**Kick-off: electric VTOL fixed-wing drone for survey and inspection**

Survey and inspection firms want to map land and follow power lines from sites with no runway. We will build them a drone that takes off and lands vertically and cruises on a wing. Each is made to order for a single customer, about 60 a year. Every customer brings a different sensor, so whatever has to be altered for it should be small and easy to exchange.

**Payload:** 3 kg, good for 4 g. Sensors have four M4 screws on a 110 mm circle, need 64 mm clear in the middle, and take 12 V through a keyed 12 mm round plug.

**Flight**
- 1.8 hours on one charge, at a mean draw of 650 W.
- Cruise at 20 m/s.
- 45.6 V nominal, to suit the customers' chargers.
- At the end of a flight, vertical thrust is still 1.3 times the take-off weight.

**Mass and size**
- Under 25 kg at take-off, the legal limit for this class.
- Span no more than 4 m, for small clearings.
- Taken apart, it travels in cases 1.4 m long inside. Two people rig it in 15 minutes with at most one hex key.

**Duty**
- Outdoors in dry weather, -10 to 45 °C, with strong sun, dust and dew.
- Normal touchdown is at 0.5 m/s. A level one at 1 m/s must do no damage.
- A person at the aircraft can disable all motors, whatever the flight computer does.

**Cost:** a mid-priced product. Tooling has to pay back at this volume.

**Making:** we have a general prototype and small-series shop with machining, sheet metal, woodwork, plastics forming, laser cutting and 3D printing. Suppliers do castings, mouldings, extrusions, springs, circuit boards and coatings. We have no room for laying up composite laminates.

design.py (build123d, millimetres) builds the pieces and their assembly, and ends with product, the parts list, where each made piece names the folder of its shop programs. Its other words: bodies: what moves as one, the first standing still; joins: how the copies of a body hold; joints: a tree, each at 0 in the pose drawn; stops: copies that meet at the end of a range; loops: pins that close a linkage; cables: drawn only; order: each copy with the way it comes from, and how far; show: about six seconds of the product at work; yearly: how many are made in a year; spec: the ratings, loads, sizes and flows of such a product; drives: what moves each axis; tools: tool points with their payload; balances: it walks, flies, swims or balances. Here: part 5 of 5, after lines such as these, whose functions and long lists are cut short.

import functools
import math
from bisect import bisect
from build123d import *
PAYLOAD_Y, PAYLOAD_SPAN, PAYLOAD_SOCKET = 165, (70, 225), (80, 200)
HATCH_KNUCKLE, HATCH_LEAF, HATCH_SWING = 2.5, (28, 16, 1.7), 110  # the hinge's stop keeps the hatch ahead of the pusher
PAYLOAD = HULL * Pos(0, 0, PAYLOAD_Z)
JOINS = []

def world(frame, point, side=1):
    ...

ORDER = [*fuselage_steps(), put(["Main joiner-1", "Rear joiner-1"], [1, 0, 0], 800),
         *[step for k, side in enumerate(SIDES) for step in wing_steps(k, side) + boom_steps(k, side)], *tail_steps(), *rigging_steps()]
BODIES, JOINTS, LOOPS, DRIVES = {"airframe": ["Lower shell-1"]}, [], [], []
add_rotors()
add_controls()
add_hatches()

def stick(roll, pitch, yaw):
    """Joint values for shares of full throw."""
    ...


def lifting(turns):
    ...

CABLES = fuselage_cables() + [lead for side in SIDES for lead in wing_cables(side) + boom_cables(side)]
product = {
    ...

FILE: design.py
    "joins": JOINS,
    "joints": JOINTS,
    "stops": [{"joint": "rear hatch", "at": HATCH_SWING, "between": ["Hatch hinge leaf-1", "Hatch hinge base-1"]}],
    "loops": LOOPS,
    "drives": DRIVES,
    "tools": [{"on": "Payload plate-1", "at": world(PAYLOAD, (0, PAYLOAD_Y, 0)), "payload_kg": 3}],  # with the packs moved aft by PACK_SHIFT
    "balances": True,
    # 45.6 V: two 6S packs in series, through two QS10 plugs (pulling one cuts all power), 16 mm2 leads and the 175 A fuse to the power board.
    #   With the payload, 24.5 kg in all: 120 A hovering, 175 A in transition, 295 A for seconds, 16 A in cruise.
    #   Lift motors, 30 A each and 60 A for seconds: 80 A fuse, 8.4 mm2 and root QS8 for each wing; 3.3 mm2, boom plug, lift controller and three 3.3 mm2 leads for each motor.
    #   A front rotor hovers at 66 N and a rear one at 54 N. Each gives 95 N at 9,950 rpm, and on packs run down to 42 V still 90 N at 9,700 rpm: 1.5 times the weight in all.
    #   Pusher, 55 A peak: 60 A fuse, 4 mm2, pusher controller, three 3.3 mm2 leads.
    #   The motors are sensorless and have no brakes: the controllers read back-EMF and short the windings to stop them.
    #   The arming switch, on two further cores to the right wing, opens the common return of the controllers' opto-couplers on the signal board, and so stops all five whatever the autopilot does.
    # 7.4 V, 10 A: fused regulator 1, to the signal board. From there 10 cores to each wing: a 4 A fused pair and a signal for the aileron servo, both lift controllers' signals and their return,
    #   and, through boom and tail plugs, a 4 A fused pair and two signals for the rudder and elevator servos. Each servo has a plug in its bay.
    # 5 V, 3 A: fused regulator 2, to the autopilot, which feeds and reads GNSS and compass, radio, airspeed sensor and the power board's volts and amperes, each by its own lead.
    # 12 V, 5 A: fused regulator 3, to the payload socket. A coaxial lead joins radio and whip; two hoses join pitot tube and airspeed sensor.
    "cables": CABLES,
    "order": ORDER,
    "show": [{"move": stick(1, 1, 1), "seconds": 0.6}, {"move": stick(-1, -1, -1), "seconds": 0.8}, {"move": stick(0, 0, 0), "seconds": 0.4},
             {"move": lifting(4), "seconds": 1.5, "steady": True}, {"move": {**lifting(8), "pusher": 1440}, "seconds": 1.5, "steady": True},
             {"move": {"pusher": 2520, **stick(0.8, 0.5, 0.6)}, "seconds": 1, "steady": True}, {"move": {"pusher": 3600, **stick(-0.8, -0.3, -0.6)}, "seconds": 1, "steady": True}],
    "spec": {"grams": 18300, "size": [3500, None, None], "volts": 45.6, "watts": 650, "run_hours": 1.8, "use": "vehicle, outdoor", "celsius": [-10, 45],
             # The payload at 4 g, a rotor's full thrust, the pusher's, and the tailplane's at full elevator and 30 m/s
             "loads": [{"on": "Payload plate-1", "newtons": 120, "way": [0, 0, -1]}, {"on": "Front motor seat-1", "newtons": 95, "way": [0, 0, 1]},
                       {"on": "Pusher mount-1", "newtons": 90, "way": [0, -1, 0]}, {"on": "Tailplane spar-1", "newtons": 100, "way": [0, 0, -1]}]},
}
